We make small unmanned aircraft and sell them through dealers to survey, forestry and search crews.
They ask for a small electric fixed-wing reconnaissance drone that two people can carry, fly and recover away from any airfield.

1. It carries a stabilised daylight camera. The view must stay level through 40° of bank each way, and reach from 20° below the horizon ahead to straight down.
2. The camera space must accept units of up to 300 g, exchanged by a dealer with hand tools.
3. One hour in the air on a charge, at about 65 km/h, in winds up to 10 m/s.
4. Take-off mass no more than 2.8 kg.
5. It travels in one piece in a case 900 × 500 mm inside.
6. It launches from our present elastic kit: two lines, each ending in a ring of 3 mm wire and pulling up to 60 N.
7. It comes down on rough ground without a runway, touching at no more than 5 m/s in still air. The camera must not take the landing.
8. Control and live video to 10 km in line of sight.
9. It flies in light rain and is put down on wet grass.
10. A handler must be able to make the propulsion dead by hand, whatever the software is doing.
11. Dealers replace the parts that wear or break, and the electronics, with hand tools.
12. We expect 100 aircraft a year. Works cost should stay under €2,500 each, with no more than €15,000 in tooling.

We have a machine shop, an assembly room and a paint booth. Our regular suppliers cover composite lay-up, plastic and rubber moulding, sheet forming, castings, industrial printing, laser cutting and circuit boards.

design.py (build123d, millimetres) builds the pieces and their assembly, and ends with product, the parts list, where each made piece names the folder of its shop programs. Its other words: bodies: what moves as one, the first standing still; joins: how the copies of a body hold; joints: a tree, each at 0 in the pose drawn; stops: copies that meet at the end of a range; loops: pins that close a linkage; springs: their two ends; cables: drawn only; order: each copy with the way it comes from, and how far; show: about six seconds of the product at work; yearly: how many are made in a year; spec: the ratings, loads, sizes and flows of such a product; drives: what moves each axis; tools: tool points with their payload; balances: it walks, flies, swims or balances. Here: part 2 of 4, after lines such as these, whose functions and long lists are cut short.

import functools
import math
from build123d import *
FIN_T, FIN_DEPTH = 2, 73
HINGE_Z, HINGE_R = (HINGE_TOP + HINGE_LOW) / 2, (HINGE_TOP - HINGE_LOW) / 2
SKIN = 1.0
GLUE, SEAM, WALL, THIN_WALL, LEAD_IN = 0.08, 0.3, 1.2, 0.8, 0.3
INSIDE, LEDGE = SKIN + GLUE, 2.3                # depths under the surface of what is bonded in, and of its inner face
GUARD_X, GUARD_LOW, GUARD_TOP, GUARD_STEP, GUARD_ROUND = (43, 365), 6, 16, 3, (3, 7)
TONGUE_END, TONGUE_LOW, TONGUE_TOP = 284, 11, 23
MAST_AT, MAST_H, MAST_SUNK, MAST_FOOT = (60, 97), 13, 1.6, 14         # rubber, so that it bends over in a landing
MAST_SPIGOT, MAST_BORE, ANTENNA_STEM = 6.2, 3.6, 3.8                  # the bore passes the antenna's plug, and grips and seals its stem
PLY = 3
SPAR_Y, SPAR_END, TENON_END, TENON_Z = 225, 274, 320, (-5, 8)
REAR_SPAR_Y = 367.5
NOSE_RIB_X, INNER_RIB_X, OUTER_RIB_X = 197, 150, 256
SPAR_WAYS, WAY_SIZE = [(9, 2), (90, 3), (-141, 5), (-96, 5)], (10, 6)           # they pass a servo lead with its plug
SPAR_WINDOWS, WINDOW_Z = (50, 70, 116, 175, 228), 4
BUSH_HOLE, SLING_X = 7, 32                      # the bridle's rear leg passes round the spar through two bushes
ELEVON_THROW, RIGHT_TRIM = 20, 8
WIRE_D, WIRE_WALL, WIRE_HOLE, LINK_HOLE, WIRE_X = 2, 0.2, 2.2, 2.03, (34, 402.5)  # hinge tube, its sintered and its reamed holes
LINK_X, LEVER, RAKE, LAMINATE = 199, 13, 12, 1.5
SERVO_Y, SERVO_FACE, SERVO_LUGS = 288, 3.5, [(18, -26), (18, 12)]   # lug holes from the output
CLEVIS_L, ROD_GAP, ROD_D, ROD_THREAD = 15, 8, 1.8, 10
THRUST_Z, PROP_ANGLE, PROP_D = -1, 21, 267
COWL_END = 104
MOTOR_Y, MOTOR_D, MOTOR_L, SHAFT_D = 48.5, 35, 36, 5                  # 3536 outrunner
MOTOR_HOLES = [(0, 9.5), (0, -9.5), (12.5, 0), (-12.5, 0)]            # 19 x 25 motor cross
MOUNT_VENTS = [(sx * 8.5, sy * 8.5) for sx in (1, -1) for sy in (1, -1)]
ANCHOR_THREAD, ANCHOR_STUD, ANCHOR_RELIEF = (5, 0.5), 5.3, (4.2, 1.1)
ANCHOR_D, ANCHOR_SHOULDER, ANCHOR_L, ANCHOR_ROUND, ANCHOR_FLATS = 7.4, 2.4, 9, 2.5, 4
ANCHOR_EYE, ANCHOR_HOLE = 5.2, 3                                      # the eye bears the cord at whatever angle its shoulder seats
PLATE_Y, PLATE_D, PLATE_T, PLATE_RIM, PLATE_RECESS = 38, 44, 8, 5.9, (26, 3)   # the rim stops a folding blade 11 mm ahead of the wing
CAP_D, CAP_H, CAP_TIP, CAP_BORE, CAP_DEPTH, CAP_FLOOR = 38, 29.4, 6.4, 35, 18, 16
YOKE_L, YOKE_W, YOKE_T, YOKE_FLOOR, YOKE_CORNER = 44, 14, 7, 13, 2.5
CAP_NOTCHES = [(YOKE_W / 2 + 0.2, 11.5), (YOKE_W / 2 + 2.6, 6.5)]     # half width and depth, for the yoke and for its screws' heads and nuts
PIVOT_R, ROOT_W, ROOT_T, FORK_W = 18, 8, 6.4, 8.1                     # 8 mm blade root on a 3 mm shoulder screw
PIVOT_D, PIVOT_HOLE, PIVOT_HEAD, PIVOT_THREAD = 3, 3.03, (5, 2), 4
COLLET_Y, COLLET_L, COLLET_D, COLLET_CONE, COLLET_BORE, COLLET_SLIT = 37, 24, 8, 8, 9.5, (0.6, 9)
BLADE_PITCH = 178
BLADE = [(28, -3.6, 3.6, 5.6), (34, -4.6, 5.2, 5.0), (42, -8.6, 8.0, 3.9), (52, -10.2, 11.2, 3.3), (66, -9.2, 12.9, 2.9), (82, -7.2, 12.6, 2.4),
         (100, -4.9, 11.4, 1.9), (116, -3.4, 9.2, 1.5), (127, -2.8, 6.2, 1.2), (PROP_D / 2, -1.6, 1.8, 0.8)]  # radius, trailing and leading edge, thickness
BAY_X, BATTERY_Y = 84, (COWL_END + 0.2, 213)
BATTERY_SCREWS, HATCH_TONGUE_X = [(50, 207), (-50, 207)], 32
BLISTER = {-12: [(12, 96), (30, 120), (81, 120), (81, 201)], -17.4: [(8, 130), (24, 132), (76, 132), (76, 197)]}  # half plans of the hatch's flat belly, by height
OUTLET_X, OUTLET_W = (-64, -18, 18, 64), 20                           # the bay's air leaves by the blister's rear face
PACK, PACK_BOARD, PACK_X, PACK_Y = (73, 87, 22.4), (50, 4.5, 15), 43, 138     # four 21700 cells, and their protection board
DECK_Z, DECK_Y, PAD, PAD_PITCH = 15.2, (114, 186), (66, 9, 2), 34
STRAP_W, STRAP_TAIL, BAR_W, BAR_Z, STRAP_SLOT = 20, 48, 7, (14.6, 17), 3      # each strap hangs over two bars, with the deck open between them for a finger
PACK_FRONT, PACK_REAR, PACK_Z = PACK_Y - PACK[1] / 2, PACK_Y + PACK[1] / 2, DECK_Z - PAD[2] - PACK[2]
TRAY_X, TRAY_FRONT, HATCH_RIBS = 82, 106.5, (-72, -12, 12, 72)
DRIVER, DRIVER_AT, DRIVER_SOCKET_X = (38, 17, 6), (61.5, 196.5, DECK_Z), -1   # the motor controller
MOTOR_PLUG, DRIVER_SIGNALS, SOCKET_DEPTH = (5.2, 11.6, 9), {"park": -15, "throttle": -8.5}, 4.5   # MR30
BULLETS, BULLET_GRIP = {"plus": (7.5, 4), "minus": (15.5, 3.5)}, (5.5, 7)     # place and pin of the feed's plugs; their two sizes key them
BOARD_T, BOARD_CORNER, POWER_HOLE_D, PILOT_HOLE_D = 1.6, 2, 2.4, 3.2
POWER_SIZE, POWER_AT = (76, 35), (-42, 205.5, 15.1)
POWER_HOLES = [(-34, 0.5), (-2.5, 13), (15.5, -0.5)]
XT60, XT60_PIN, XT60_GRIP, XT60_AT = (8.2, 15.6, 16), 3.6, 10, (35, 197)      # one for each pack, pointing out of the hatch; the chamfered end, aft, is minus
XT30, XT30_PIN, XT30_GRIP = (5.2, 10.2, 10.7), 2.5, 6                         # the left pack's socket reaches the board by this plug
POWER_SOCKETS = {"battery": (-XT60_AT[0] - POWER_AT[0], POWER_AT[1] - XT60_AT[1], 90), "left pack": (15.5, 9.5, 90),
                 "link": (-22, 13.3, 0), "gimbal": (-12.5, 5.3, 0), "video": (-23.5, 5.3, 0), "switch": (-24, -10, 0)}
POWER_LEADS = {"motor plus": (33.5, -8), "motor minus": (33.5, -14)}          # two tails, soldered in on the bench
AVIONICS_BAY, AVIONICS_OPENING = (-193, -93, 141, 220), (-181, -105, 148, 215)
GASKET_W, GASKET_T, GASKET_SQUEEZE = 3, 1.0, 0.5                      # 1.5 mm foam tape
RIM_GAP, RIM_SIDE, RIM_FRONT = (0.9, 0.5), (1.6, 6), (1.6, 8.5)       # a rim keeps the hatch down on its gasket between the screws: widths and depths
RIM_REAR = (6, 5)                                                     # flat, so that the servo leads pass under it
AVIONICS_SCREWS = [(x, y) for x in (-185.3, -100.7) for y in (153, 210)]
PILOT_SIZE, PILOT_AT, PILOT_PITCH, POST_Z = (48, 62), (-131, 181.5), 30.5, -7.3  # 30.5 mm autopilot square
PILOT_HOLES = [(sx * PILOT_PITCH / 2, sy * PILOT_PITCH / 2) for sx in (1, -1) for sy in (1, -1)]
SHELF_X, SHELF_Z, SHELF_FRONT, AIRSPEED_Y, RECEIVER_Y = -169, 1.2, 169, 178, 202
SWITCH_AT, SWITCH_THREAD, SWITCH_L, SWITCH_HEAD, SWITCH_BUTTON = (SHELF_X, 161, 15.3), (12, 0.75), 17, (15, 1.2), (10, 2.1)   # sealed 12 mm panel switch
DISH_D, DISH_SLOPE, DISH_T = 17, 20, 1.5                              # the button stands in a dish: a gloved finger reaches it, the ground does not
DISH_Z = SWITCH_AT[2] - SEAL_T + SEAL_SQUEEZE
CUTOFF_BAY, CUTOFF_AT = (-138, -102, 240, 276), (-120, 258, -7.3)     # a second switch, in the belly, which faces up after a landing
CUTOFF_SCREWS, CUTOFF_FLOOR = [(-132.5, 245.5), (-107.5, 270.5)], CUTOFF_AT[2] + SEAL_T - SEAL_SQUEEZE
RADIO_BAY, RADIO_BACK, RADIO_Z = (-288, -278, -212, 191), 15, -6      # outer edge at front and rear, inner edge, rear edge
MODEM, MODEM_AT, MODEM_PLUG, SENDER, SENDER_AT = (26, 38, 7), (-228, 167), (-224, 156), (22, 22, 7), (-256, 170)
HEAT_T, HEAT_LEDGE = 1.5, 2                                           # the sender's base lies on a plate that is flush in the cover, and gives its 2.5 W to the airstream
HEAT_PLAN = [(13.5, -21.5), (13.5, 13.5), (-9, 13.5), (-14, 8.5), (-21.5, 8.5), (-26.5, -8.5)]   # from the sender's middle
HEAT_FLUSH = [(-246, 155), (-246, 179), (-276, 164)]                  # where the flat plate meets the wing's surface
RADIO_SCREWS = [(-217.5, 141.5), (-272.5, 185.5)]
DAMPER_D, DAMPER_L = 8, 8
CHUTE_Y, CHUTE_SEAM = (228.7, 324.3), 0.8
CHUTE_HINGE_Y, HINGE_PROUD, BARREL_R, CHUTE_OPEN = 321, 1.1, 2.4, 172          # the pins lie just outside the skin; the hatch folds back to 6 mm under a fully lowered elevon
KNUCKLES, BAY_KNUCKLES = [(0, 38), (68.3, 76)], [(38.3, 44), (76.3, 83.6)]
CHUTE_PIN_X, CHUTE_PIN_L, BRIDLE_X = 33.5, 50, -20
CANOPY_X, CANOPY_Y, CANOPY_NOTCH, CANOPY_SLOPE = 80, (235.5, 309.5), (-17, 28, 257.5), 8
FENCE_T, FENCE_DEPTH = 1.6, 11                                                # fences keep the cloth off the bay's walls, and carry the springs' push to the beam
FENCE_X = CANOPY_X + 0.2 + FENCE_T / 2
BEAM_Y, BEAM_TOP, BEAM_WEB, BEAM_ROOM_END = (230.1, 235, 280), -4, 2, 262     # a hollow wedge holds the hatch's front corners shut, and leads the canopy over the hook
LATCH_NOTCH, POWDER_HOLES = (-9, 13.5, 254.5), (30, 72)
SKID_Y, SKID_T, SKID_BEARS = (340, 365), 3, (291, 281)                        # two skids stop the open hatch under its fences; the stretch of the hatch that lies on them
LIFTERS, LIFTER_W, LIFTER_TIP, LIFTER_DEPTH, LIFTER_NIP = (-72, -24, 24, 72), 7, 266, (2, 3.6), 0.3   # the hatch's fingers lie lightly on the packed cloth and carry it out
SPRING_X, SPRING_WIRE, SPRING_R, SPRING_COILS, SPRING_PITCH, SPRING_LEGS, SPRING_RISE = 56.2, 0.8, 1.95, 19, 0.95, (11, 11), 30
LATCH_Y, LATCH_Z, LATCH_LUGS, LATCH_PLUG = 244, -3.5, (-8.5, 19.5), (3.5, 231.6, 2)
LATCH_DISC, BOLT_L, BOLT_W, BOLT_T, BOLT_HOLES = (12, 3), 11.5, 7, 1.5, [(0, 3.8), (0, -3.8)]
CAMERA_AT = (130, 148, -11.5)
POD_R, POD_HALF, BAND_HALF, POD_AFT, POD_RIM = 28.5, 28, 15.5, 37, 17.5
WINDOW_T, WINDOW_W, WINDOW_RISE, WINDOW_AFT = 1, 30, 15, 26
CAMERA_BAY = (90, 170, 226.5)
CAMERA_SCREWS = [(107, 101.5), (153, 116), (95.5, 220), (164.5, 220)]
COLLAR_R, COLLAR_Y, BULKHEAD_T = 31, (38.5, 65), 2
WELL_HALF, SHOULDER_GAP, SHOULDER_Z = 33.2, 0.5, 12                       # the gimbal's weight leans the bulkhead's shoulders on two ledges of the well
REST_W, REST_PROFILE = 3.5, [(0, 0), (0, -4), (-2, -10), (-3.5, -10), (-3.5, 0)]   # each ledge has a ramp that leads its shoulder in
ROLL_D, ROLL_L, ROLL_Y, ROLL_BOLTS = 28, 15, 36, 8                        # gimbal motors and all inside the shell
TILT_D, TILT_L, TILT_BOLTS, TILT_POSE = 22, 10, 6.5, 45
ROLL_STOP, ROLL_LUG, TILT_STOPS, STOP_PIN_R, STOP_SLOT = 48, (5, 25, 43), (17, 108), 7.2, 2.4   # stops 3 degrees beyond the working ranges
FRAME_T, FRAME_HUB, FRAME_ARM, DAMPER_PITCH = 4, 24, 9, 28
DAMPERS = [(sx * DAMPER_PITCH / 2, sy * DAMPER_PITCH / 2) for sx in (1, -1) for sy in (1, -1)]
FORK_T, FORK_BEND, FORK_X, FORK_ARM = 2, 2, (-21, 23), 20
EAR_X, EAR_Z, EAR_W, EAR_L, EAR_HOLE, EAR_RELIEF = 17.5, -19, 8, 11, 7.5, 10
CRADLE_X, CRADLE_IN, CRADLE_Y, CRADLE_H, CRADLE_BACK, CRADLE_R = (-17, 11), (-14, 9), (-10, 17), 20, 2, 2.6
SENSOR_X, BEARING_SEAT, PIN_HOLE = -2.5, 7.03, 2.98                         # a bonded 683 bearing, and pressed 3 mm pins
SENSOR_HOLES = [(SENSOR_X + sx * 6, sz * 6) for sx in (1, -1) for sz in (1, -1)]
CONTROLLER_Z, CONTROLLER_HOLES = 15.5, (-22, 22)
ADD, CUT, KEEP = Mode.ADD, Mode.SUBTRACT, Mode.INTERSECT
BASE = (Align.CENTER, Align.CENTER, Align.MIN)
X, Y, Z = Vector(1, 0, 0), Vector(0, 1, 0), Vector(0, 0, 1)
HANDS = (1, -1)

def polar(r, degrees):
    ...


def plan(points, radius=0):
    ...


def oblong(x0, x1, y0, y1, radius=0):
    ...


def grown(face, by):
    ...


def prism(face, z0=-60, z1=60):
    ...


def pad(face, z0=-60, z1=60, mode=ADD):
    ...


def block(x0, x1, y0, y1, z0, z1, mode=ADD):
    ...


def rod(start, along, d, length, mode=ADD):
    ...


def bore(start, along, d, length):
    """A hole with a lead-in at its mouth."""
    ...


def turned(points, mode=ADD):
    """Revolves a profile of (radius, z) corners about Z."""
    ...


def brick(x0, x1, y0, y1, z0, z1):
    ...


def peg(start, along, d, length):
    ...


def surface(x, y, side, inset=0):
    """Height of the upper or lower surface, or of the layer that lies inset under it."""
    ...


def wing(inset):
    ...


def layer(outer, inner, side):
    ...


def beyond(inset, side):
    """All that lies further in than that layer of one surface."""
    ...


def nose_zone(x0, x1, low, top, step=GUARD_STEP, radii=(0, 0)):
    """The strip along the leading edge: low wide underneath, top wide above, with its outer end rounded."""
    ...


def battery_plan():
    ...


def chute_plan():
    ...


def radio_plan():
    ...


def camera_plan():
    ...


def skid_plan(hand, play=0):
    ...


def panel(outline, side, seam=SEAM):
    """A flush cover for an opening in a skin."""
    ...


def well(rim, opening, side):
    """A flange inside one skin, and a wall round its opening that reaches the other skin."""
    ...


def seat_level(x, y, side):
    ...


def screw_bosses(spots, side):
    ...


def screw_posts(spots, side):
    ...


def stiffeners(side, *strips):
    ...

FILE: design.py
def make_blade_screw():
    d, high = PIVOT_HEAD
    with BuildPart() as part:
        turned([(0, high), (d / 2 - 0.3, high), (d / 2, high - 0.3), (d / 2, 0), (PIVOT_D / 2, 0), (PIVOT_D / 2, 0.2 - YOKE_W), (PIVOT_D / 2 - 0.2, -YOKE_W),
                (1, -YOKE_W), (1, -YOKE_W - PIVOT_THREAD), (0, -YOKE_W - PIVOT_THREAD)])
        with BuildSketch(Plane.XY.offset(high)):
            RegularPolygon(1, 6, major_radius=False)
        extrude(amount=-1.3, mode=CUT)
    return part.part


CAP_ARC = [(CAP_D / 2, 0), (12.6, 15), (CAP_TIP / 2, CAP_H)]
CAP_ROOM = [(CAP_FLOOR / 2, CAP_DEPTH), (CAP_FLOOR / 2, CAP_DEPTH - 1), (CAP_BORE / 2, 1.2), (CAP_BORE / 2, 0)]


def make_spinner_cap():
    with BuildPart() as part:
        with BuildSketch(Plane.XZ):
            with BuildLine():
                ThreePointArc(*CAP_ARC)
                Polyline(CAP_ARC[2], (1.7, CAP_H), (1.7, CAP_DEPTH), *CAP_ROOM, CAP_ARC[0])
            make_face()
        revolve(axis=Axis.Z)
        for half, depth in CAP_NOTCHES:
            block(-30, 30, -half, half, 0, depth, CUT)
    return part.part


def make_bridle_anchor():
    r, stud, (neck, relief) = ANCHOR_D / 2, ANCHOR_THREAD[0] / 2, ANCHOR_RELIEF
    with BuildPart() as part:
        turned([(0, -ANCHOR_STUD), (stud - 0.4, -ANCHOR_STUD), (stud, 0.4 - ANCHOR_STUD), (stud, -relief), (neck / 2, -relief), (neck / 2, 0), (r, 0), (r, ANCHOR_L), (0, ANCHOR_L)])
        fillet(part.edges().filter_by(GeomType.CIRCLE).sort_by(Axis.Z)[-1], ANCHOR_ROUND)
        for hand in HANDS:
            block(hand * ANCHOR_FLATS / 2, hand * ANCHOR_D, -ANCHOR_D, ANCHOR_D, ANCHOR_SHOULDER, ANCHOR_L, CUT)
            bore((hand * ANCHOR_FLATS / 2, 0, ANCHOR_EYE), -X * hand, ANCHOR_HOLE, ANCHOR_FLATS)
    return part.part


def blade_section(r, trailing, leading, thick):
    twist = min(math.atan(BLADE_PITCH / (2 * math.pi * r)), math.radians(2.4 * (r - BLADE[0][0])))
    chord, middle, nose = (leading - trailing) / math.cos(twist), (leading + trailing) / 2, min((r - BLADE[0][0]) / 50, 0.45)
    points = [Vector(0, middle / math.cos(twist) + chord / 2 * c, thick / 2 * s * (1 + nose * c)) for c, s in (polar(1, 30 * k) for k in range(12))]
    outline = Face(Wire([Edge.make_spline(points, periodic=True, parameters=list(range(13)))]))
    return Pos(r - PIVOT_R, 0, 0) * Rot(math.degrees(twist), 0, 0) * outline


def make_blade():
    with BuildPart() as part:
        with BuildSketch(Plane.XZ):
            Circle(ROOT_T / 2)
            add(oblong(0, 11.5, -ROOT_T / 2, ROOT_T / 2))
        extrude(amount=ROOT_W / 2, both=True)
        block(YOKE_FLOOR - PIVOT_R, 0, -2.3, 2.3, 0.5, ROOT_T / 2)               # heel
        loft([blade_section(*row) for row in BLADE])
        rod((0, -ROOT_W / 2, 0), Y, 3.06, ROOT_W, CUT)
    return part.part


def make_motor_stator():
    r = MOTOR_D / 2
    with BuildPart() as part:
        turned([(2.55, 1.5), (4.95, 1.5), (4.95, 0), (r - 1.5, 0), (r, -1.5), (r, -7), (6, -7), (6, -9), (14, -9), (14, -30), (2.55, -30)])
        for x, y in MOTOR_HOLES:
            rod((x, y, 0), -Z, 3, 6, CUT)
        for x, y in MOUNT_VENTS:
            rod((x, y, 0), -Z, 5, 7, CUT)
    return part.part


def make_motor_rotor():
    r, shaft = MOTOR_D / 2, MOTOR_Y - COLLET_Y + COLLET_BORE - 0.5
    with BuildPart() as part:
        turned([(0, shaft), (2.2, shaft), (SHAFT_D / 2, shaft - 0.3), (SHAFT_D / 2, -30.1), (5, -30.1), (5, -32), (14.3, -32), (14.3, -7.5), (r, -7.5),
                (r, 3 - MOTOR_L), (r - 3, -MOTOR_L), (0, -MOTOR_L)])
        with Locations((0, 0, -MOTOR_L)), PolarLocations(10, 5):
            Cylinder(3, 4, align=BASE, mode=CUT)
    return part.part


# ---------------------------------------------------------------- Bays

def power_point(x, y, height=0):
    """A place on the power board, which hangs face down behind the deck."""
    return Vector(POWER_AT[0] + x, POWER_AT[1] - y, POWER_AT[2] - BOARD_T - height)


def make_battery_tray():
    rear, deck, (x, y), (thick, wide, _) = SPAR_Y - GLUE, DECK_Z + WALL, XT60_AT, XT60
    sides = [brick(hand * TRAY_X, hand * (TRAY_X + WALL), 90, 230, -60, 60) for hand in HANDS]
    posts, face = [power_point(*hole, -BOARD_T) for hole in POWER_HOLES], power_point(0, 0).Z
    webs = [*(brick(-TRAY_X - 0.5, TRAY_X + 0.5, y - 0.8, y + 0.8, DECK_Z, 40) for y in (PACK_Y - STRAP_W / 2 - 2.2, PACK_Y + STRAP_W / 2 + 2.2, DECK_Y[1] - 0.8)),
            brick(-0.8, 0.8, *DECK_Y, DECK_Z, 40),
            *(brick(post.X - 1.5, post.X + 1.5, DECK_Y[1] - 1, posts[2].Y, DECK_Z + 2, 40) + peg(post, Z, 5.5, 20) for post in posts),
            brick(-TRAY_X - 0.5, posts[2].X, posts[2].Y - 1.5, posts[2].Y + 0.5, DECK_Z + 2, 40),
            brick(x - thick / 2 - 1.4, x + thick / 2 + 1.4, y - wide / 2 - 1.4, y + wide / 2 + 1.4, 0.5, 40), brick(x - 3, x + 3, DECK_Y[1] - 1, y, DECK_Z, 40)]
    (strap_front, strap_rear), (near, far) = (PACK_Y + way * (STRAP_W / 2 + 1.4) for way in (-1, 1)), (PACK_X + way * (PACK[0] / 2 - 0.1) for way in (-1, 1))
    guides = [[(0, deck - 0.5), (STRAP_SLOT, deck - 0.5), (STRAP_SLOT, deck + 2.5), (STRAP_SLOT + 10, deck + 12.5), (0, deck + 12.5)],
              [(TRAY_X, deck + 0.6), (TRAY_X + 0.5, deck + 0.6), (TRAY_X + 0.5, deck + 8.6), (TRAY_X - 8, deck + 8.6)]]      # they turn the strap's end over the bars
    webs += [Solid.extrude(Plane.XZ.offset(0.5 - strap_front) * plan([(hand * x, z) for x, z in guide]), Y * (strap_rear - strap_front + 1)) for hand in HANDS for guide in guides]
    with BuildPart() as part:
        add(wing(INSIDE))
        block(-BAY_X - 3, BAY_X + 3, TRAY_FRONT, rear, -60, 60, KEEP)
        block(-TRAY_X, TRAY_X, 90, BATTERY_Y[1] - 4, -60, 60, CUT)
        add(beyond(LEDGE, -1).cut(*sides), mode=CUT)
        block(-TRAY_X - 0.5, TRAY_X + 0.5, *DECK_Y, DECK_Z, deck)
        block(x, TRAY_X + 0.5, DECK_Y[1] - 1, DRIVER_AT[1] + DRIVER[1] / 2, DECK_Z, deck)   # the motor controller's seat
        for hand in HANDS:
            pad(oblong(hand * (PACK_X - 30), hand * (PACK_X + 30), PACK_Y + 23, DECK_Y[1] - 6, 4), DECK_Z, deck, CUT)
            block(hand * STRAP_SLOT, hand * TRAY_X, strap_front, strap_rear, DECK_Z, deck, CUT)
            for edges in ((near, near + BAR_W), (far - BAR_W, far)):
                extrude(Plane.XZ.offset(1.5 - strap_front) * oblong(*sorted(hand * x for x in edges), *BAR_Z, 1.1), strap_rear - strap_front + 3, dir=Y)
            for window in (135, 156):
                rod((hand * (TRAY_X - 1), window, 1), X * hand, 16, 4, CUT)
            block(hand * (TRAY_X - 1), hand * (TRAY_X + 2), 189, 223, -7, 10, CUT)
        for web in webs:
            add(wing(INSIDE) & web)
        for post in posts:
            rod(post, Z, 1.7, 12, CUT)
        block(x - thick / 2 - 0.1, x + thick / 2 + 0.1, y - wide / 2 - 0.1, y + wide / 2 + 0.1, 0, face, CUT)   # the left pack's socket
        block(x - thick, x + thick / 2 - 1, y - wide / 2 + 1, y + wide / 2 - 1, face, face + 6, CUT)
        block(x - thick, x, y - XT60_PIN - 1.8, y + XT60_PIN + 1.8, 0, face, CUT)        # it slides in with its leads on
        for x, y in BATTERY_SCREWS:
            add(beyond(INSIDE + 0.3, -1) & brick(x - 1, x + 1, y + 3, rear - 2, -20, seat_level(x, y, -1) + 3))
        screw_posts(BATTERY_SCREWS, -1)
    return part.part


def blister(wall):
    """The hatch's flat belly, or the room inside it."""
    (top, rim), (bottom, floor) = BLISTER.items()
    outlines = [plan([*half, *((-x, y) for x, y in half[::-1])]) for half in (rim, floor)]
    return Solid.make_loft([Pos(0, 0, z + wall) * outline.outer_wire().offset_2d(-wall / 2, Kind.INTERSECTION) if wall else Pos(0, 0, z) * outline.outer_wire()
                            for z, outline in zip((top, bottom), outlines)], ruled=True)


def make_battery_hatch():
    front, under, stop, floor = BATTERY_Y[0] + SEAM, PACK_Z - 1.6, PACK_REAR + 1, min(BLISTER) + SKIN
    rib_outline = plan([(front + 12, -30), (front + 12, under), (stop, under), (stop, -1), (stop + 3, -1), (200, under - 1), (203, under - 1), (203, -30)])
    with BuildPart() as part:
        panel(battery_plan(), -1)
        add(blister(0) - beyond(SKIN / 2, -1))
        add(blister(SKIN), mode=CUT)
        for x in OUTLET_X:
            block(x - OUTLET_W / 2, x + OUTLET_W / 2, 195, 199.5, floor, floor + 1.8, CUT)
        block(-76.5, 76.5, 163.4, 164.6, floor - 0.5, floor + 2)
        for x in HATCH_RIBS:                                                    # their noses hold the packs forward
            web = Solid.extrude(Plane.YZ.offset(x - 0.6) * rib_outline, X * 1.2)
            add([beyond(SKIN / 2, -1) & web, blister(SKIN / 2) & web])
        for x in (HATCH_TONGUE_X, -HATCH_TONGUE_X):
            over = surface(x + math.copysign(7, x), COWL_END - 3, -1, LEDGE) + 0.15
            add(beyond(SKIN / 2, -1) & brick(x - 7, x + 7, front + 0.2, front + 5, -30, over + 1.2))
            block(x - 7, x + 7, COWL_END - 3, front + 1, over, over + 1.2)
        screw_bosses(BATTERY_SCREWS, -1)
    return part.part


def make_battery_pad():
    with BuildPart() as part:
        with BuildSketch():
            RectangleRounded(*PAD[:2], 3)
        extrude(amount=PAD[2])
    return part.part


def gasket_plan():
    bay = oblong(*AVIONICS_BAY, 5)
    return grown(bay, -SEAM) - grown(bay, -SEAM - GASKET_W)


def make_hatch_gasket():
    with BuildPart() as part:
        add(layer(SKIN - GASKET_SQUEEZE, SKIN + GASKET_T, 1))
        pad(gasket_plan(), mode=KEEP)
    return part.part


def make_avionics_tray():
    x0, x1, y0, y1 = AVIONICS_OPENING
    cx, cy = PILOT_AT
    with BuildPart() as part:
        well(oblong(GLUE - NOSE_RIB_X, AVIONICS_BAY[1] + 3.5, AVIONICS_BAY[2] - 3.5, SPAR_Y - GLUE, 8), oblong(*AVIONICS_OPENING, 2), 1)   # its rim butts on rib and spar
        add(layer(INSIDE + 0.5, SKIN + GASKET_T + 0.8, 1) & prism(grown(oblong(*AVIONICS_BAY, 5), 0.5) - grown(oblong(*AVIONICS_OPENING, 2), 0.5)))
        block(x0 - 0.5, SHELF_X + 12, SHELF_FRONT, y1 + 0.5, SHELF_Z - WALL, SHELF_Z)
        block(SHELF_X + 10.8, SHELF_X + 12, y0 - 0.5, y1 + 0.5, POST_Z - 3.7, SHELF_Z)
        for dy in (-PILOT_PITCH / 2, PILOT_PITCH / 2):
            block(SHELF_X + 11, x1 + 0.5, cy + dy - 1.2, cy + dy + 1.2, POST_Z - 3.7, POST_Z - 0.5)
        for dx, dy in PILOT_HOLES:
            rod((cx + dx, cy + dy, POST_Z), -Z, 8, 4.2)
            bore((cx + dx, cy + dy, POST_Z), -Z, 4, 4.2)                        # M3 heat-set insert
        screw_posts(AVIONICS_SCREWS, 1)
        add(layer(0, SKIN + GASKET_T, 1) & prism(gasket_plan()), mode=CUT)
        block(x1 - 1, x1 + 2, 172, 203, 2, 17, CUT)
        block(x0 - 2, x0 + 1, 161, 190, 2.5, 14, CUT)
        block(-152, -110, y1 - 1, y1 + 2, 3, 17, CUT)
    return part.part


def dish(d, z, spot=SWITCH_AT, side=1):
    return Solid.make_cone(d / 2, d / 2 + 10 * math.tan(math.radians(DISH_SLOPE)), 10, Plane((*spot[:2], z), z_dir=Z * side))


def make_avionics_hatch():
    (x0, x1, y0, y1), (dx, dy) = AVIONICS_OPENING, RIM_GAP
    left, right, front, rear = x0 + dx, x1 - dx, y0 + dy, y1 - dy
    with BuildPart() as part:
        panel(oblong(*AVIONICS_BAY, 5), 1)
        stiffeners(1, (-157.6, -156.4, front, rear), (left, right, 189.4, 190.6))
        for strip, depth in (((x0, left + RIM_SIDE[0], y0, y1), RIM_SIDE[1]), ((right - RIM_SIDE[0], x1, y0, y1), RIM_SIDE[1]),
                             ((x0, x1, y0, front + RIM_FRONT[0]), RIM_FRONT[1]), ((x0, x1, rear - RIM_REAR[0], y1), RIM_REAR[1])):
            add(layer(SKIN / 2, depth, 1) & prism(oblong(left, right, front, rear, 1)) & prism(oblong(*strip)))
        screw_bosses(AVIONICS_SCREWS, 1)
        add(beyond(SKIN / 2, 1) & dish(DISH_D + WALL, DISH_Z - DISH_T))
        add(dish(DISH_D, DISH_Z), mode=CUT)
        bore((*SWITCH_AT[:2], DISH_Z), -Z, SWITCH_THREAD[0] + 0.2, DISH_T)
    return part.part


def cover_frame(outline, screws):
    """A ledge round an opening in the lower skin, with posts for its cover's screws."""
    with BuildPart() as part:
        add(layer(INSIDE, LEDGE + 0.5, -1))
        pad(grown(outline, 3.5), mode=KEEP)
        pad(grown(outline, -2.5), mode=CUT)
        screw_posts(screws, -1)
    return part.part


def make_radio_frame():
    return cover_frame(radio_plan(), RADIO_SCREWS)


def make_switch_frame():
    return cover_frame(oblong(*CUTOFF_BAY, 4), CUTOFF_SCREWS)


def make_switch_cover():
    with BuildPart() as part:
        panel(oblong(*CUTOFF_BAY, 4), -1)
        screw_bosses(CUTOFF_SCREWS, -1)
        add(beyond(SKIN / 2, -1) & dish(DISH_D + WALL, CUTOFF_FLOOR + DISH_T, CUTOFF_AT, -1))
        add(dish(DISH_D, CUTOFF_FLOOR, CUTOFF_AT, -1), mode=CUT)
        bore((*CUTOFF_AT[:2], CUTOFF_FLOOR), Z, SWITCH_THREAD[0] + 0.2, DISH_T)
    return part.part


def heat_plane():
    """The plate's outer face, with its origin under the sender's middle."""
    a, b, c = (Vector(x, y, surface(x, y, -1)) for x, y in HEAT_FLUSH)
    up, middle = (b - a).cross(c - a).normalized(), Vector(SENDER_AT)
    return Plane(middle + Z * (a - middle).dot(up) / up.Z, x_dir=Y.cross(up), z_dir=up)


HEAT = heat_plane().location


def make_heat_plate():
    with BuildPart() as part:
        pad(plan(HEAT_PLAN, 3), 0, HEAT_T)
    return part.part


def make_radio_cover():
    (wide, long, _), (x, y), seat = MODEM, MODEM_AT, HEAT_T + GLUE
    plate, sender = plan(HEAT_PLAN, 3), oblong(-SENDER[0] / 2, SENDER[0] / 2, -SENDER[1] / 2, SENDER[1] / 2, 1.5)
    with BuildPart() as part:
        panel(radio_plan(), -1)
        add(beyond(SKIN / 2, -1) & HEAT * prism(grown(plate, WALL), -2, seat + THIN_WALL))
        add([HEAT * prism(outline, -5, top) for outline, top in ((grown(plate, 0.15), seat), (grown(plate, -HEAT_LEDGE), 5), (grown(sender, SEAM), 5))], mode=CUT)
        for dx in (3 - wide / 2, wide / 2 - 3):                                 # the modem stands on nylon, which its strip antenna sends through
            add(beyond(SKIN / 2, -1) & brick(x + dx - 1.5, x + dx + 1.5, y - long / 2 + 1, y + long / 2 - 1, -20, RADIO_Z))
        screw_bosses(RADIO_SCREWS, -1)
    return part.part


CHUTE_HINGE_Z = surface(0, CHUTE_HINGE_Y, -1) - HINGE_PROUD
SPRING_TURNS = SPRING_COILS + (90 + SPRING_RISE) / 360
SPRING_L = SPRING_TURNS * SPRING_PITCH


def opened(y):
    """Where a point of the hatch's outer face, under a fence, lies once the hatch is open."""
    arm = Vector(y - CHUTE_HINGE_Y, surface(FENCE_X, y, -1) - CHUTE_HINGE_Z).rotate(Axis.Z, CHUTE_OPEN)
    return CHUTE_HINGE_Y + arm.X, CHUTE_HINGE_Z + arm.Y


def make_parachute_bay():
    front, rear = SPAR_Y + PLY + GLUE, CHUTE_Y[1] + 1
    wall_x, (toe, heel), sole = BAY_X + 0.4, SKID_Y, [opened(y) for y in SKID_BEARS]
    skid = plan([(toe, surface(FENCE_X, toe, -1, 2)), (toe, surface(FENCE_X, toe, -1)), *sole, (heel, sole[1][1] + 3), (heel, surface(FENCE_X, heel, -1, 2))])
    with BuildPart() as part:
        well(oblong(-BAY_X - 6, BAY_X + 6, front, rear + 6), oblong(-wall_x, wall_x, front + WALL, rear, 0.5), -1)
        for hand in HANDS:
            for x0, x1 in BAY_KNUCKLES:
                rod((hand * x0, CHUTE_HINGE_Y, CHUTE_HINGE_Z), X * hand, 2 * BARREL_R, x1 - x0)
                with BuildSketch(Plane.YZ.offset(hand * x0)), Locations((CHUTE_HINGE_Y, CHUTE_HINGE_Z)):
                    Polygon((-2.2, 0.5), (2.3, 0.5), (2.3, 2.7), (4.8, 2.7), (4.8, 13), (3, 13), (-2.2, 4), align=None)
                extrude(amount=hand * (x1 - x0))
            rod((hand * CHUTE_PIN_X, CHUTE_HINGE_Y, CHUTE_HINGE_Z), X * hand, 2.1, CHUTE_PIN_L + 1, CUT)
            rod((hand * SLING_X, front - 1, WINDOW_Z), Y, BUSH_HOLE + 0.3, 3, CUT)
            leg = hand * SPRING_X + SPRING_L / 2
            block(leg - 2.5, leg + 2.5, CHUTE_HINGE_Y + SPRING_R + SPRING_WIRE / 2, rear + 0.5, CHUTE_HINGE_Z + 6, CHUTE_HINGE_Z + SPRING_LEGS[1] + 1)
            x = hand * FENCE_X                                                  # each skid hangs from a rib between bay and rear spar, through a slot of the skin
            add(wing(INSIDE) & brick(x - WALL / 2, x + WALL / 2, rear + 0.5, REAR_SPAR_Y - GLUE, -30, 30))
            add(layer(INSIDE, LEDGE, -1) & brick(x - 3.5, x + 3.5, rear + 1, REAR_SPAR_Y - GLUE, -30, 30))
            add(Solid.extrude(Plane.YZ.offset(x - SKID_T) * skid, X * 2 * SKID_T) & prism(skid_plan(hand)))
        x0, x1 = LATCH_LUGS[0] - 4, LATCH_LUGS[1] + 4
        add(wing(INSIDE + 0.3) & brick(x0 - WALL, x1 + WALL, front + 0.6, LATCH_Y + 8, -3, 30).cut(brick(x0, x1, front, LATCH_Y + 6.8, -9, 40)))
        for x, wall in zip(LATCH_LUGS, (x0 - 0.5, x1 + 0.5)):
            block(x + math.copysign(2.2, -wall), wall, LATCH_Y - 3, LATCH_Y + 3, LATCH_Z + 5.5, LATCH_Z + 13)
            rod((x, LATCH_Y, LATCH_Z + 5.5), Z, 1.7, 7.5, CUT)
        (x, z), (high, wide) = SPAR_WAYS[0], WAY_SIZE
        block(x - wide / 2 - 1, x + wide / 2, front - 1, front + 2, z - high / 2, z + high / 2, CUT)
        block(-wall_x, wall_x, front - 1, front + 2, -30, BEAM_TOP + 0.5, CUT)
        block(BRIDLE_X - 2, BRIDLE_X + 2, front - 1, front + 2, -30, BEAM_TOP + 5, CUT)
    return part.part


def beam(drop, front, rear, half):
    """The wedge along the hatch's front edge, or what lies deeper in it by drop."""
    knee, top = BEAM_Y[1], BEAM_TOP - drop
    outline = plan([(front, -30), (front, top), (knee, top), (rear, top - (rear - knee) * math.tan(math.radians(CANOPY_SLOPE))), (rear, -30)])
    return Solid.extrude(Plane.YZ.offset(-half) * outline, X * 2 * half)

def make_parachute_hatch():
    front, hinge = CHUTE_Y[0] + CHUTE_SEAM, Vector(0, CHUTE_HINGE_Y, CHUTE_HINGE_Z)
    keeper, catch, back = BEAM_Y[0] + BEAM_WEB, LATCH_Z - LATCH_DISC[1], CANOPY_Y[1] + 0.1
    (left, right, end), inside = LATCH_NOTCH, FENCE_X - FENCE_T / 2
    with BuildPart() as part:
        panel(chute_plan(), -1, CHUTE_SEAM)
        block(-90, 90, CHUTE_HINGE_Y - BARREL_R - 0.6, 340, -30, 30, CUT)
        add(beyond(SKIN / 2, -1) & beam(0, BEAM_Y[0], BEAM_Y[2], inside + FENCE_T))
        add((beyond(SKIN, -1) & beam(THIN_WALL, keeper, BEAM_ROOM_END, inside)).cut(brick(left - WALL, right + WALL, 0, end + WALL, -30, 30)), mode=CUT)
        add(beyond(SKIN, -1) & brick(left, right, keeper, end, -30, 30), mode=CUT)
        for hand in HANDS:
            for x0, x1 in KNUCKLES:
                rod(hinge + X * hand * x0, X * hand, 2 * BARREL_R, x1 - x0)
                add(layer(0.2, 2.2, -1) & brick(hand * x0, hand * x1, back + 1, CHUTE_HINGE_Y - 0.5, -30, 30))
            rod(hinge + X * hand * (CHUTE_PIN_X - 0.5), X * hand, 2.2, CHUTE_PIN_L, CUT)
            add(layer(SKIN / 2, FENCE_DEPTH, -1) & brick(hand * inside, hand * (inside + FENCE_T), keeper + 1, back + 2, -30, 30))
            for x in POWDER_HOLES:
                rod((hand * x, LATCH_Y, BEAM_TOP), -Z, 4, 3.5, CUT)
        stiffeners(-1, *((x - 0.6, x + 0.6, BEAM_ROOM_END + 1, back + 1) for x in LIFTERS), (-FENCE_X, FENCE_X, back - 1.2, back + 2))
        for leg in (hand * SPRING_X - SPRING_L / 2 for hand in HANDS):          # the spring's leg lies in a sloping groove
            add(beyond(SKIN / 2, -1) & brick(leg - 2.2, leg + 2.2, back + 0.4, CHUTE_HINGE_Y - 5, -30, CHUTE_HINGE_Z + 5))
            with Locations(Location(hinge + X * leg) * Rot(-SPRING_RISE, 0, 0)):
                block(-0.8, 0.8, -SPRING_LEGS[0] - 3, 0, -SPRING_R - SPRING_WIRE / 2, 3, CUT)
        for x in LIFTERS:
            finger = oblong(x - LIFTER_W / 2, x + LIFTER_W / 2, LIFTER_TIP, back + 2)
            add(layer(*LIFTER_DEPTH, 1) & prism(finger.fillet_2d(3, finger.vertices().group_by(Axis.Y)[0])))
            add(beyond(SKIN / 2, -1) & beyond(sum(LIFTER_DEPTH) / 2, 1) & brick(x - LIFTER_W / 2, x + LIFTER_W / 2, back, back + 2, -30, 30))
        with BuildSketch(Plane.XZ.offset(-keeper)):                             # the hook, with a ramp on the side that the bolt comes from
            Polygon((left, catch), (2.5, catch), (6, catch + 0.9), (6, BEAM_TOP), (left, BEAM_TOP), align=None)
        extrude(amount=keeper - BEAM_Y[1])
        pad(oblong(BRIDLE_X - 2, BRIDLE_X + 2, front - 3, keeper - WALL, 1.2), mode=CUT)
    return part.part


def make_hatch_spring():
    end = 90 + SPRING_RISE
    with BuildPart() as part:
        rod((-(SPRING_L + SPRING_WIRE) / 2, 0, 0), X, 2 * SPRING_R + SPRING_WIRE, SPRING_L + SPRING_WIRE)
        rod((-SPRING_L, 0, 0), X, 2 * SPRING_R - SPRING_WIRE, 2 * SPRING_L, CUT)
        rod((0.02 - SPRING_L / 2, 0, 0.01 - SPRING_R), -Y, SPRING_WIRE - 0.04, SPRING_LEGS[0])
        rod((SPRING_L / 2 - 0.02, *polar(SPRING_R - 0.01, end - 90)), (0, *polar(1, end)), SPRING_WIRE - 0.04, SPRING_LEGS[1])
    return part.part


def make_canopy():
    (front, rear), (x0, x1, notch) = CANOPY_Y, CANOPY_NOTCH
    with BuildPart() as part:
        add(beyond(LIFTER_DEPTH[1] - LIFTER_NIP, 1) & beyond(2.62, -1))
        pad(plan([(-CANOPY_X, front), (x0, front), (x0, notch), (x1, notch), (x1, front), (CANOPY_X, front), (CANOPY_X, rear), (-CANOPY_X, rear)], 6), mode=KEEP)
        add(beam(-0.02, BEAM_Y[0], rear, BAY_X), mode=CUT)
    return part.part


# ---------------------------------------------------------------- Camera unit

def pod(band, wall, aft):
    """A flat band between two domed cheeks, round in front and running straight aft."""
    centre = (POD_R ** 2 + BAND_HALF ** 2 - POD_HALF ** 2) / (2 * (POD_HALF - BAND_HALF))
    with BuildPart() as part:
        with BuildSketch(Plane.XZ) as across:
            Rectangle(4 * POD_HALF, 2 * band)
            for x in (centre, -centre):
                with Locations((x, 0)):
                    Circle(POD_HALF + centre - wall, mode=KEEP)
        extrude(amount=-aft)
        revolve(across.sketch & brick(-50, 50, -1, 1, 0, 50), Axis.X, 180)
    return part.part


def band(inner, outer, width, rise, aft):
    """A strip round the pod's front and along its bottom."""
    edges = []
    for r in (inner, outer):
        edges += [Edge.make_three_point_arc(polar(r, 180 - rise), polar(r, 225), (0, -r)), Edge.make_line((0, -r), (aft, -r))]
    edges += [Edge.make_line(polar(inner, 180 - rise), polar(outer, 180 - rise)), Edge.make_line((aft, -inner), (aft, -outer))]
    return Solid.extrude(Plane.YZ.offset(-width / 2) * Face(Wire(edges)), X * width)


EAR_Y, SHELL_SEAT = ROLL_Y - EAR_HOLE, EAR_X + 3


def make_camera_shell():
    outer, room = pod(POD_R, 0, POD_AFT), pod(POD_R - WINDOW_T - WALL, WALL, POD_AFT + 1)
    bosses = [brick(hand * (EAR_X + 0.05), hand * 30, EAR_Y - 4.5, EAR_Y + 4.5, EAR_Z - 4, EAR_Z + 4) for hand in (1, -1)]
    rails = [brick(x, math.copysign(30, x), 4, ROLL_Y - 6, side * (FORK_ARM / 2 + 0.1), side * (FORK_ARM / 2 + 0.1 + WALL))   # they slide on the yoke's arms
             for x in (FORK_X[0] + FORK_T - 0.3, FORK_X[1] - FORK_T + 0.3) for side in (1, -1)]
    wide, inner, end = ROLL_LUG
    with BuildPart() as part:
        add(outer)
        add(room.cut(*bosses, *rails), mode=CUT)
        block(-wide / 2, wide / 2, POD_AFT - 6, end, 0.3 - POD_R, -inner)
        block(-40, 40, -40, 50, POD_RIM, 40, CUT)
        add(band(POD_R - WINDOW_T - GLUE, POD_R + 2, WINDOW_W + 0.3, WINDOW_RISE + 0.4, WINDOW_AFT + 0.2), mode=CUT)
        add(band(POD_R - 5, POD_R + 2, WINDOW_W - 5, WINDOW_RISE - 6, WINDOW_AFT - 3), mode=CUT)
        for hand in (1, -1):
            rod((hand * 15, EAR_Y, EAR_Z), X * hand, 2.4, 15, CUT)
            rod((hand * SHELL_SEAT, EAR_Y, EAR_Z), X * hand, 4.5, 10, CUT)
    return part.part


def make_camera_window():
    with BuildPart() as part:
        add(band(POD_R - WINDOW_T, POD_R, WINDOW_W, WINDOW_RISE, WINDOW_AFT))
    return part.part


def pod_opening(half, front, rear):
    cx, cy, _ = CAMERA_AT
    outline = oblong(cx - half, cx + half, cy - front, rear)
    return outline.fillet_2d(half - 15, outline.vertices().group_by(Axis.Y)[0])


def make_camera_well():
    cx, cy, cz = CAMERA_AT
    with BuildPart() as part:
        well(oblong(BAY_X + 3.2, CAMERA_BAY[1] + 5, 80, SPAR_Y - GLUE), pod_opening(WELL_HALF, 31, 240), -1)
        screw_posts(CAMERA_SCREWS, -1)
        for hand in HANDS:
            with BuildSketch(Plane.YZ.offset(cx + hand * WELL_HALF)), Locations((cy + COLLAR_Y[1] - BULKHEAD_T, cz + SHOULDER_Z)):
                Polygon(*REST_PROFILE, align=None)
            extrude(amount=REST_W, dir=X * -hand)
        add(nose_zone(80, 180, TONGUE_LOW + GLUE, TONGUE_TOP + GLUE), mode=CUT)
        block(80, 180, SPAR_Y - GLUE, 240, -30, 30, CUT)
        block(94, 99, 196, 222, 1, 14, CUT)
    return part.part


def make_camera_plate():
    cx, cy, cz = CAMERA_AT
    (front, rear), inner, shoulder = COLLAR_Y, COLLAR_R - WALL, WELL_HALF - SHOULDER_GAP
    axis = Plane((cx, cy, cz), x_dir=X, z_dir=Y)
    with BuildPart() as part:
        with Locations(axis.offset(front)):
            Cylinder(COLLAR_R, rear - front, align=BASE)
        fillet(part.edges().filter_by(GeomType.CIRCLE).sort_by(Axis.Y)[-1], 5)
        add(beyond(SKIN / 2, -1), mode=CUT)
        add((layer(0, SKIN, -1) & prism(grown(camera_plan(), -SEAM))).cut(nose_zone(80, 180, GUARD_LOW + SEAM, GUARD_TOP)))
        block(cx - 26.5, cx + 26.5, cy + rear - BULKHEAD_T, cy + rear, cz - 2.2, cz + 25)
        add(beyond(SKIN / 2, -1) & brick(cx - shoulder, cx + shoulder, cy + rear - BULKHEAD_T, cy + rear, -30, cz + SHOULDER_Z))
        pad(pod_opening(32, POD_R + 1.2, cy + front), mode=CUT)
        with Locations(axis.offset(front - 1)):
            Cylinder(inner, rear - front - 4, align=BASE, mode=CUT)
        with Locations(axis.offset(rear - 5)):
            Cone(inner, inner - 3, 5 - BULKHEAD_T, align=BASE, mode=CUT)
        wide, reach, end = ROLL_LUG
        for hand in HANDS:                                                      # the shell's lug runs between these two
            with Locations(axis.location * Rot(0, 0, -hand * ROLL_STOP)):
                block(hand * wide / 2, hand * (wide / 2 + 3), reach, inner + 0.3, front + 0.5, end + 1)
        for dx in CONTROLLER_HOLES:
            rod((cx + dx, cy + rear - BULKHEAD_T, cz + CONTROLLER_Z), Y, 5.5, BULKHEAD_T + 3)
            rod((cx + dx, cy + rear - BULKHEAD_T, cz + CONTROLLER_Z), Y, 1.7, BULKHEAD_T + 3, CUT)
        for dx, dz in DAMPERS:
            rod((cx + dx, cy + rear - 3, cz + dz), Y, 3.4, 4, CUT)
        block(cx - 6, cx + 6, cy + rear - 3, cy + rear + 1, cz + 3, cz + 20, CUT)
        screw_bosses(CAMERA_SCREWS, -1)
    return part.part


ROLL_STATOR_HOLES = [polar(ROLL_BOLTS, a) for a in range(0, 360, 90)]
ROLL_ROTOR_HOLES = [polar(ROLL_BOLTS, a) for a in range(45, 360, 90)]
TILT_HOLES = [polar(TILT_BOLTS, a) for a in (0, 180)]
STOP_PLAY = math.degrees((STOP_SLOT - 2) / 2 / STOP_PIN_R)
STOP_ARC = (TILT_STOPS[0] + STOP_PLAY, TILT_STOPS[1] - STOP_PLAY)


def make_camera_frame():
    with BuildPart() as part:
        with BuildSketch() as outline:
            Circle(FRAME_HUB / 2)
            for angle in (45, 135):
                SlotCenterToCenter(DAMPER_PITCH * math.sqrt(2), FRAME_ARM, rotation=angle)
            fillet(outline.vertices().filter_by(lambda v: math.hypot(v.X, v.Y) < FRAME_HUB / 2 + 0.1 and min(abs(v.X), abs(v.Y)) > 1), 3.5)
        extrude(amount=FRAME_T)
        Hole(BUSH_HOLE / 2)
        with Locations(*ROLL_STATOR_HOLES):
            Hole(1.2)
        with Locations(*DAMPERS):
            Hole(1.5)
    return part.part


def channel(x0, x1, reach, z0, z1):
    """A bent U of the yoke's sheet, with its back at the roll motor."""
    for inset, mode in ((0, ADD), (FORK_T, CUT)):
        outline = oblong(x0 + inset, x1 - inset, ROLL_Y - reach - inset, ROLL_Y - inset)
        pad(outline.fillet_2d(FORK_BEND + FORK_T - inset, outline.vertices().group_by(Axis.Y)[-1]), z0, z1, mode)


def make_camera_yoke():
    (left, right), half = FORK_X, FORK_ARM / 2
    with BuildPart() as part:
        channel(left, right, ROLL_Y, -half, half)
        for x in (left, right - FORK_T):
            rod((x, 0, 0), X, FORK_ARM, FORK_T)
        channel(-EAR_X, EAR_X, EAR_L, EAR_Z - EAR_W / 2, EAR_Z + EAR_W / 2)
        block(-EAR_RELIEF, EAR_RELIEF, ROLL_Y - FORK_T, ROLL_Y, EAR_Z, 0)
        bore((left, 0, 0), X, BEARING_SEAT, FORK_T)
        with BuildSketch(Plane.YZ.offset(left)):                                # the cradle's stop pin runs in this slot
            SlotArc(Edge.make_circle(STOP_PIN_R, Plane.XY, *STOP_ARC), STOP_SLOT)
        extrude(amount=FORK_T, mode=CUT)
        for y, z in TILT_HOLES:
            rod((right, y, z), -X, 2.4, FORK_T, CUT)
        rod((0, ROLL_Y, 0), -Y, BUSH_HOLE, FORK_T, CUT)
        for x, z in ROLL_ROTOR_HOLES:
            rod((x, ROLL_Y, z), -Y, 2.4, FORK_T, CUT)
        rod((-EAR_X, EAR_Y, EAR_Z), X, 2, 2 * EAR_X, CUT)
    return part.part


def make_camera_cradle():
    (x0, x1), (y0, y1), half = CRADLE_X, CRADLE_Y, CRADLE_H / 2
    with BuildPart() as part:
        with BuildSketch():
            add(oblong(x0, x1, y0, y1, 0.8))
            add(oblong(*CRADLE_IN, y0 - 10, y1 - CRADLE_BACK, CRADLE_R), mode=CUT)
        extrude(amount=half, both=True)
        bore((x0, 0, 0), X, PIN_HOLE, 4)
        bore((x0, STOP_PIN_R, 0), X, PIN_HOLE - 1, 4)
        for z, y in TILT_HOLES:
            rod((x1, y, z), -X, 2.4, 3, CUT)
            rod((x0, y, z), X, 4.5, 4, CUT)                                     # way for the driver
        for x, z in SENSOR_HOLES:
            rod((x, y1, z), -Y, 2.4, 3, CUT)
        rod((SENSOR_X, y1, 0), -Y, 6, 3, CUT)
    return part.part


def gimbal_half(d, length, bore, holes, pilot):
    """Stator or rotor of a hollow gimbal motor, from its mounting face on z = 0."""
    r = d / 2
    with BuildPart() as part:
        turned([(bore / 2, 0), (r - 0.6, 0), (r, 0.6), (r, length - 0.15), (bore / 2 + 2, length - 0.15), (bore / 2 + 2, length - pilot), (bore / 2, length - pilot)])
        for x, y in holes:
            rod((x, y, 0), Z, 2, 4.5, CUT)
    return part.part


def make_roll_stator():
    return gimbal_half(ROLL_D, 6, 6, ROLL_STATOR_HOLES, 0)


def make_roll_rotor():
    return gimbal_half(ROLL_D, ROLL_L - 6, 6, ROLL_ROTOR_HOLES, 0.05)


def make_tilt_stator():
    return gimbal_half(TILT_D, 5, 3, TILT_HOLES, 0)


def make_tilt_rotor():
    return gimbal_half(TILT_D, TILT_L - 5, 3, TILT_HOLES, 0.05)


def make_camera():
    back = CRADLE_Y[1] - CRADLE_BACK
    with BuildPart() as part:
        block(SENSOR_X - 8.8, SENSOR_X + 8.8, -9, back, -11, 11)
        fillet(part.edges().filter_by(Axis.Y), 2)
        rod((SENSOR_X, -9, 0), -Y, 14, 8)
        rod((SENSOR_X, -17, 0), -Y, 16, 6)
        rod((SENSOR_X, -23, 0), Y, 13, 0.8, CUT)
        for x, z in SENSOR_HOLES:
            rod((x, back, z), -Y, 2, 4.5, CUT)
    return part.part


def make_gimbal_controller():
    with BuildPart() as part:
        pad(oblong(-25, 25, -10, 10, 2), 0, BOARD_T)
        for x, wide in ((-12, 9), (0, 8), (12, 9)):
            block(x - wide / 2, x + wide / 2, -3, 5, BOARD_T, BOARD_T + 1.4)
        for x in CONTROLLER_HOLES:
            rod((x, 0, 0), Z, 2.4, BOARD_T, CUT)
    return part.part


# ---------------------------------------------------------------- Boards and bought units

def board(size, *patterns):
    with BuildPart() as part:
        with BuildSketch():
            RectangleRounded(*size, BOARD_CORNER)
            for holes, d in patterns:
                with Locations(*holes):
                    Circle(d / 2, mode=CUT)
        extrude(amount=BOARD_T)
    return part.part


def make_power_board():
    pins = [([(POWER_SOCKETS[name][0], POWER_SOCKETS[name][1] + side * pin) for side in (1, -1)], d) for name, pin, d in (("battery", XT60_PIN, 4.5), ("left pack", XT30_PIN, 1.8))]
    return board(POWER_SIZE, (POWER_HOLES, POWER_HOLE_D), (POWER_LEADS.values(), 3), *pins)


def make_autopilot():
    return board(PILOT_SIZE, (PILOT_HOLES, PILOT_HOLE_D))


def module(wide, long, high, radius=1.5):
    with BuildPart() as part:
        Box(wide, long, high, align=BASE)
        fillet(part.edges().filter_by(Axis.Z), radius)
    return part.part


def socket(wide, deep, high):
    """A board socket with its keyed plug in it."""
    with BuildPart() as part:
        Box(wide, deep, high - 1.8, align=BASE)
        Box(wide - 1.2, deep - 1.2, high, align=BASE)
    return part.part


def xt_plan(size, inset=0):
    """The keyed outline: chamfered at the minus pole, square at plus."""
    thick, wide, _ = size
    outline, key = oblong(inset - wide / 2, wide / 2 - inset, inset - thick / 2, thick / 2 - inset), wide / 6 - 0.6 * inset
    return outline.chamfer_2d(key, key, outline.vertices().group_by(Axis.X)[0])


def xt_socket(size, wall, depth):
    with BuildPart() as part:
        pad(xt_plan(size), 0, size[2])
        pad(xt_plan(size, wall), size[2] - depth, size[2], CUT)
    return part.part


def xt_plug(size, wall, depth, grip):
    with BuildPart() as part:
        pad(xt_plan(size), size[2], size[2] + grip)
        pad(xt_plan(size, wall - 0.02), size[2] - depth, size[2])
    return part.part


XT60_MOUTH, XT30_MOUTH = (1, 7.5), (0.6, 5.5)    # wall and depth


def make_battery_socket():
    return xt_socket(XT60, *XT60_MOUTH)


def make_battery_plug():
    return xt_plug(XT60, *XT60_MOUTH, XT60_GRIP)


def make_crossover_socket():
    return xt_socket(XT30, *XT30_MOUTH)


def make_crossover_plug():
    return xt_plug(XT30, *XT30_MOUTH, XT30_GRIP)


def motor_plug_plan(inset):
    return oblong(*(DRIVER_SOCKET_X + side * (MOTOR_PLUG[0] / 2 - inset) for side in (-1, 1)), inset - MOTOR_PLUG[1] / 2, MOTOR_PLUG[1] / 2 - inset, 1)


def make_motor_controller():
    with BuildPart() as part:
        add(module(*DRIVER))
        pad(motor_plug_plan(0.6), DRIVER[2] - SOCKET_DEPTH, DRIVER[2], CUT)
        for x, d in BULLETS.values():
            rod((x, 0, DRIVER[2]), -Z, d, SOCKET_DEPTH + 0.2, CUT)
    return part.part


def bullet(pole):
    x, d = BULLETS[pole]
    with BuildPart() as part:
        rod((x, 0, DRIVER[2]), Z, *BULLET_GRIP)
        rod((x, 0, DRIVER[2]), -Z, d + 0.04, SOCKET_DEPTH)
        chamfer(part.edges().filter_by(GeomType.CIRCLE).sort_by(Axis.Z)[0], 0.6)
    return part.part


def make_motor_plug():
    with BuildPart() as part:
        pad(motor_plug_plan(0), DRIVER[2], DRIVER[2] + MOTOR_PLUG[2])
        pad(motor_plug_plan(0.58), DRIVER[2] - SOCKET_DEPTH, DRIVER[2])
    return part.part


def make_video_sender():
    wide, long, high = SENDER
    with BuildPart() as part:
        add(module(*SENDER))
        with Locations((0, 0, high)), GridLocations(0, 3.5, 1, 6):
            Box(wide - 2, 1, 4, align=BASE)
    return part.part


def make_battery():
    wide, long, high = PACK
    with BuildPart() as part:
        Box(wide, long, high, align=BASE)
        fillet(part.edges().filter_by(Axis.X), high / 2 - 0.4)
        board_w, board_t, board_h = PACK_BOARD
        block(-board_w / 2, board_w / 2, long / 2 - 6, long / 2 + board_t, (high - board_h) / 2, (high + board_h) / 2)
    return part.part


def make_battery_strap():
    half, high, buckle = PACK[0] / 2, BAR_Z[1] - PACK_Z, STRAP_TAIL / 2
    with BuildPart() as part:
        block(-half - 1, half + 1, -STRAP_W / 2, STRAP_W / 2, -1, high + 1)
        fillet(part.edges().filter_by(Axis.Y), 1)
        block(-half, half, -STRAP_W, STRAP_W, 0, high, CUT)
        pad(oblong(buckle - 6, buckle + 2, -STRAP_W / 2 - 2, STRAP_W / 2 + 2, 1.5), -3, -0.2)
        block(buckle - STRAP_TAIL, buckle, -STRAP_W / 2, STRAP_W / 2, -2, -1)   # the tail is pulled through the buckle and laid back on itself
    return part.part


def make_receiver():
    with BuildPart() as part:
        Box(22, 22, 4, align=BASE)
        Box(18, 18, 8, align=BASE)
        fillet(part.edges().filter_by(Axis.Z), 1.5)
    return part.part


def make_airspeed_sensor():
    with BuildPart() as part:
        Box(16, 16, 2, align=BASE)
        Box(10, 12, 7, align=BASE)
        for y in (-3, 3):
            rod((0, y, 4.8), -X, 2.2, 9)
    return part.part


def make_safety_switch():
    r, (head, high), (button, stroke) = SWITCH_THREAD[0] / 2, SWITCH_HEAD, SWITCH_BUTTON
    with BuildPart() as part:
        turned([(0, -SWITCH_L), (r - 1, -SWITCH_L), (r - 1, -10), (r, -9), (r, 0), (head / 2, 0), (head / 2, high - 0.5), (head / 2 - 1, high),
                (button / 2, high), (button / 2, high + stroke), (0, high + stroke)])
        fillet(part.edges().filter_by(GeomType.CIRCLE).sort_by(Axis.Z)[-1], 1)
    return part.part


def make_antenna():
    with BuildPart() as part:
        Cylinder(3, 5.5, align=BASE)
        fillet(part.edges().filter_by(GeomType.CIRCLE).sort_by(Axis.Z)[-1], 2.5)
        rod((0, 0, 0), -Z, ANTENNA_STEM, MAST_H + MAST_SUNK)
        chamfer(part.edges().filter_by(GeomType.CIRCLE).sort_by(Axis.Z)[0], 0.5)
    return part.part


def make_servo_case():
    with BuildPart() as part:
        block(SERVO_FACE, SERVO_FACE + 32, -22, 8, -5, 5)
        fillet(part.edges().filter_by(Axis.X), 1)
        (x, y0), (_, y1) = SERVO_LUGS
        pad(oblong(x - 4, x + 4, y0 - 3, y1 + 3, 2.5), -1, 1)
        for x, y in SERVO_LUGS:
            rod((x, y, -1), Z, 2.4, 2, CUT)
        rod((SERVO_FACE, 0, 0), X, 5.1, 5, CUT)
    return part.part


def make_servo_arm():
    with BuildPart() as part:
        with BuildSketch(Plane.YZ):
            Circle(3.8)
            Polygon((-3.6, -1), (-2.2, -LEVER), (2.2, -LEVER), (3.6, -1), align=None)
            with Locations((0, -LEVER)):
                Circle(2.5)
                Circle(LINK_HOLE / 2, mode=CUT)
        extrude(amount=LAMINATE / 2, both=True)
        rod((0, 0, 0), X, 7, SERVO_FACE - 0.1)
        rod((0, 0, 0), X, 5, SERVO_FACE + 4.9)
    return part.part


def make_clevis():
    with BuildPart() as part:
        with BuildSketch(Plane.YZ):
            Circle(2.2)
            add(oblong(0, 8.5, -2.2, 2.2))
        extrude(amount=2.5, both=True)
        rod((0, 8, 0), Y, 4, CLEVIS_L - 8)
        block(-0.85, 0.85, -3, 6.5, -3, 3, CUT)
        rod((0, 6, 0), Y, 2, CLEVIS_L, CUT)
        rod((-3, 0, 0), X, 1.98, 6, CUT)
    return part.part


def make_latch_case():
    with BuildPart() as part:
        block(-6, 17, -6, 6, 0, 20)
        block(LATCH_LUGS[0] - 2.5, LATCH_LUGS[1] + 2.5, -6, 6, 4, 5.5)
        for x in LATCH_LUGS:
            rod((x, 0, 4), Z, 2.4, 1.5, CUT)
        rod((0, 0, 0), Z, 4.9, 4, CUT)
    return part.part


def make_latch_disc():
    d, low = LATCH_DISC
    with BuildPart() as part:
        turned([(0, -low), (d / 2, -low), (d / 2, -0.2), (2.4, -0.2), (2.4, 3.9), (0, 3.9)])
        for x, y in BOLT_HOLES:
            rod((x, y, -low), Z, 2, low - 0.2, CUT)
    return part.part


def make_latch_bolt():
    with BuildPart() as part:
        with BuildSketch():
            add(oblong(-BOLT_W / 2, BOLT_W / 2, -BOLT_L, BOLT_HOLES[0][1] + 3, 2.5))
            with Locations(*BOLT_HOLES):
                Circle(1.2, mode=CUT)
        extrude(amount=BOLT_T)
    return part.part


def make_damper():
    r = DAMPER_D / 2
    with BuildPart() as part:
        turned([(0, -4), (1.5, -4), (1.5, 0), (r, 0), (r, 1.5), (r - 0.8, DAMPER_L / 2), (r, DAMPER_L - 1.5), (r, DAMPER_L), (1.5, DAMPER_L), (1.5, DAMPER_L - 4.2), (0, DAMPER_L - 4.2)])
    return part.part


def make_cable_bush(wall):
    r = BUSH_HOLE / 2 - 0.05
    with BuildPart() as part:
        turned([(r - 0.8, 0.2 - wall), (r, 0.2 - wall), (r, 0), (r + 1.2, 0), (r + 1.2, 1), (r - 0.2, 1), (r - 0.8, 0.4)])
    return part.part


def screw(d, length, head, high, shape):
    r, rim = d / 2, head / 2
    crown = {"button": [(rim, 0), (rim, 0.15 * high), (0.91 * rim, 0.4 * high), (0.4 * rim, high), (0, high)],
             "pan": [(rim, 0), (rim, 0.45 * high), (0.6 * rim, high), (0, high)],
             "flat": [(rim, 0), (0, 0)]}[shape]
    with BuildPart() as part:
        turned([(0, -length), (0.76 * r, -length), (r, 0.12 * d - length), (r, -high if shape == "flat" else 0), *crown])
        with BuildSketch(Plane.XY.offset(crown[-1][1])):
            if shape == "pan":
                Rectangle(0.9 * d, 0.22 * d)
                Rectangle(0.22 * d, 0.9 * d)
            else:
                RegularPolygon(0.32 * d, 6, major_radius=False)
        extrude(amount=-0.6 * high, mode=CUT)
    return part.part


def tube(outer, bore, z0, z1):
    with BuildPart() as part:
        rod((0, 0, z0), Z, outer, z1 - z0)
        rod((0, 0, z0), Z, bore, z1 - z0, CUT)
    return part.part


def dowel(d, length):
    with BuildPart() as part:
        Cylinder(d / 2, length, align=BASE)
        chamfer(part.edges().filter_by(GeomType.CIRCLE), d / 10)
    return part.part


def nut(d, across, high, collar=0):
    with BuildPart() as part:
        with BuildSketch():
            RegularPolygon(across / 2, 6, major_radius=False)
            Circle(d / 2, mode=CUT)
        extrude(amount=high)
        if collar:
            turned([(d / 2, high), (0.47 * across, high), (0.4 * across, high + collar), (d / 2, high + collar)])
    return part.part


# ---------------------------------------------------------------- Places

LIFT = Vector(0, 0, FIN_DEPTH)
WING = Location(LIFT)


def at(point, along=Z, across=None):
    return WING * Location(Plane(point, x_dir=across, z_dir=along))


def on_shaft(y, angle=PROP_ANGLE):
    x, z = polar(1, angle)
    return at((0, y, THRUST_Z), -Y, (x, 0, z))


def upright(x):
    """For a part drawn in (y, z) and extruded along the span from x."""
    return at((x, 0, 0), X, Y)


def hinged(x, y, angle):
    return at((x, y, HINGE_Z), Z, X) * Rot(angle, 0, 0)


def link_pin(hand, y):
    dy, dz = polar(LEVER, RAKE + TRIM[hand] - 90)
    return Vector(hand * LINK_X, y + dy, HINGE_Z + dz)


def pilot_point(x, y, height=0):
    return Vector(PILOT_AT[0] + x, PILOT_AT[1] + y, POST_Z + DAMPER_L + BOARD_T + height)


def driver_point(x, height=0, aft=0):
    """A place under the motor controller."""
    return Vector(DRIVER_AT) + Vector(x, aft, -DRIVER[2] - height)


TRIM = {1: 0, -1: RIGHT_TRIM}
YOKE_Y = PLATE_Y - PLATE_T
PIVOTS = [on_shaft(YOKE_Y - YOKE_T / 2, PROP_ANGLE + turn) * Pos(PIVOT_R, 0, 0) for turn in (0, 180)]
EYE = Vector(CAMERA_AT)
GIMBAL = at(EYE, Z, X)
CRADLE = GIMBAL * Rot(TILT_POSE, 0, 0)
FRAME_Y = ROLL_Y + ROLL_L
BOLT_Z = LATCH_Z - LATCH_DISC[1] - BOLT_T
COVER_SPOTS = [(*spot, side) for spots, side in ((BATTERY_SCREWS, -1), (CAMERA_SCREWS, -1), (AVIONICS_SCREWS, 1)) for spot in spots]
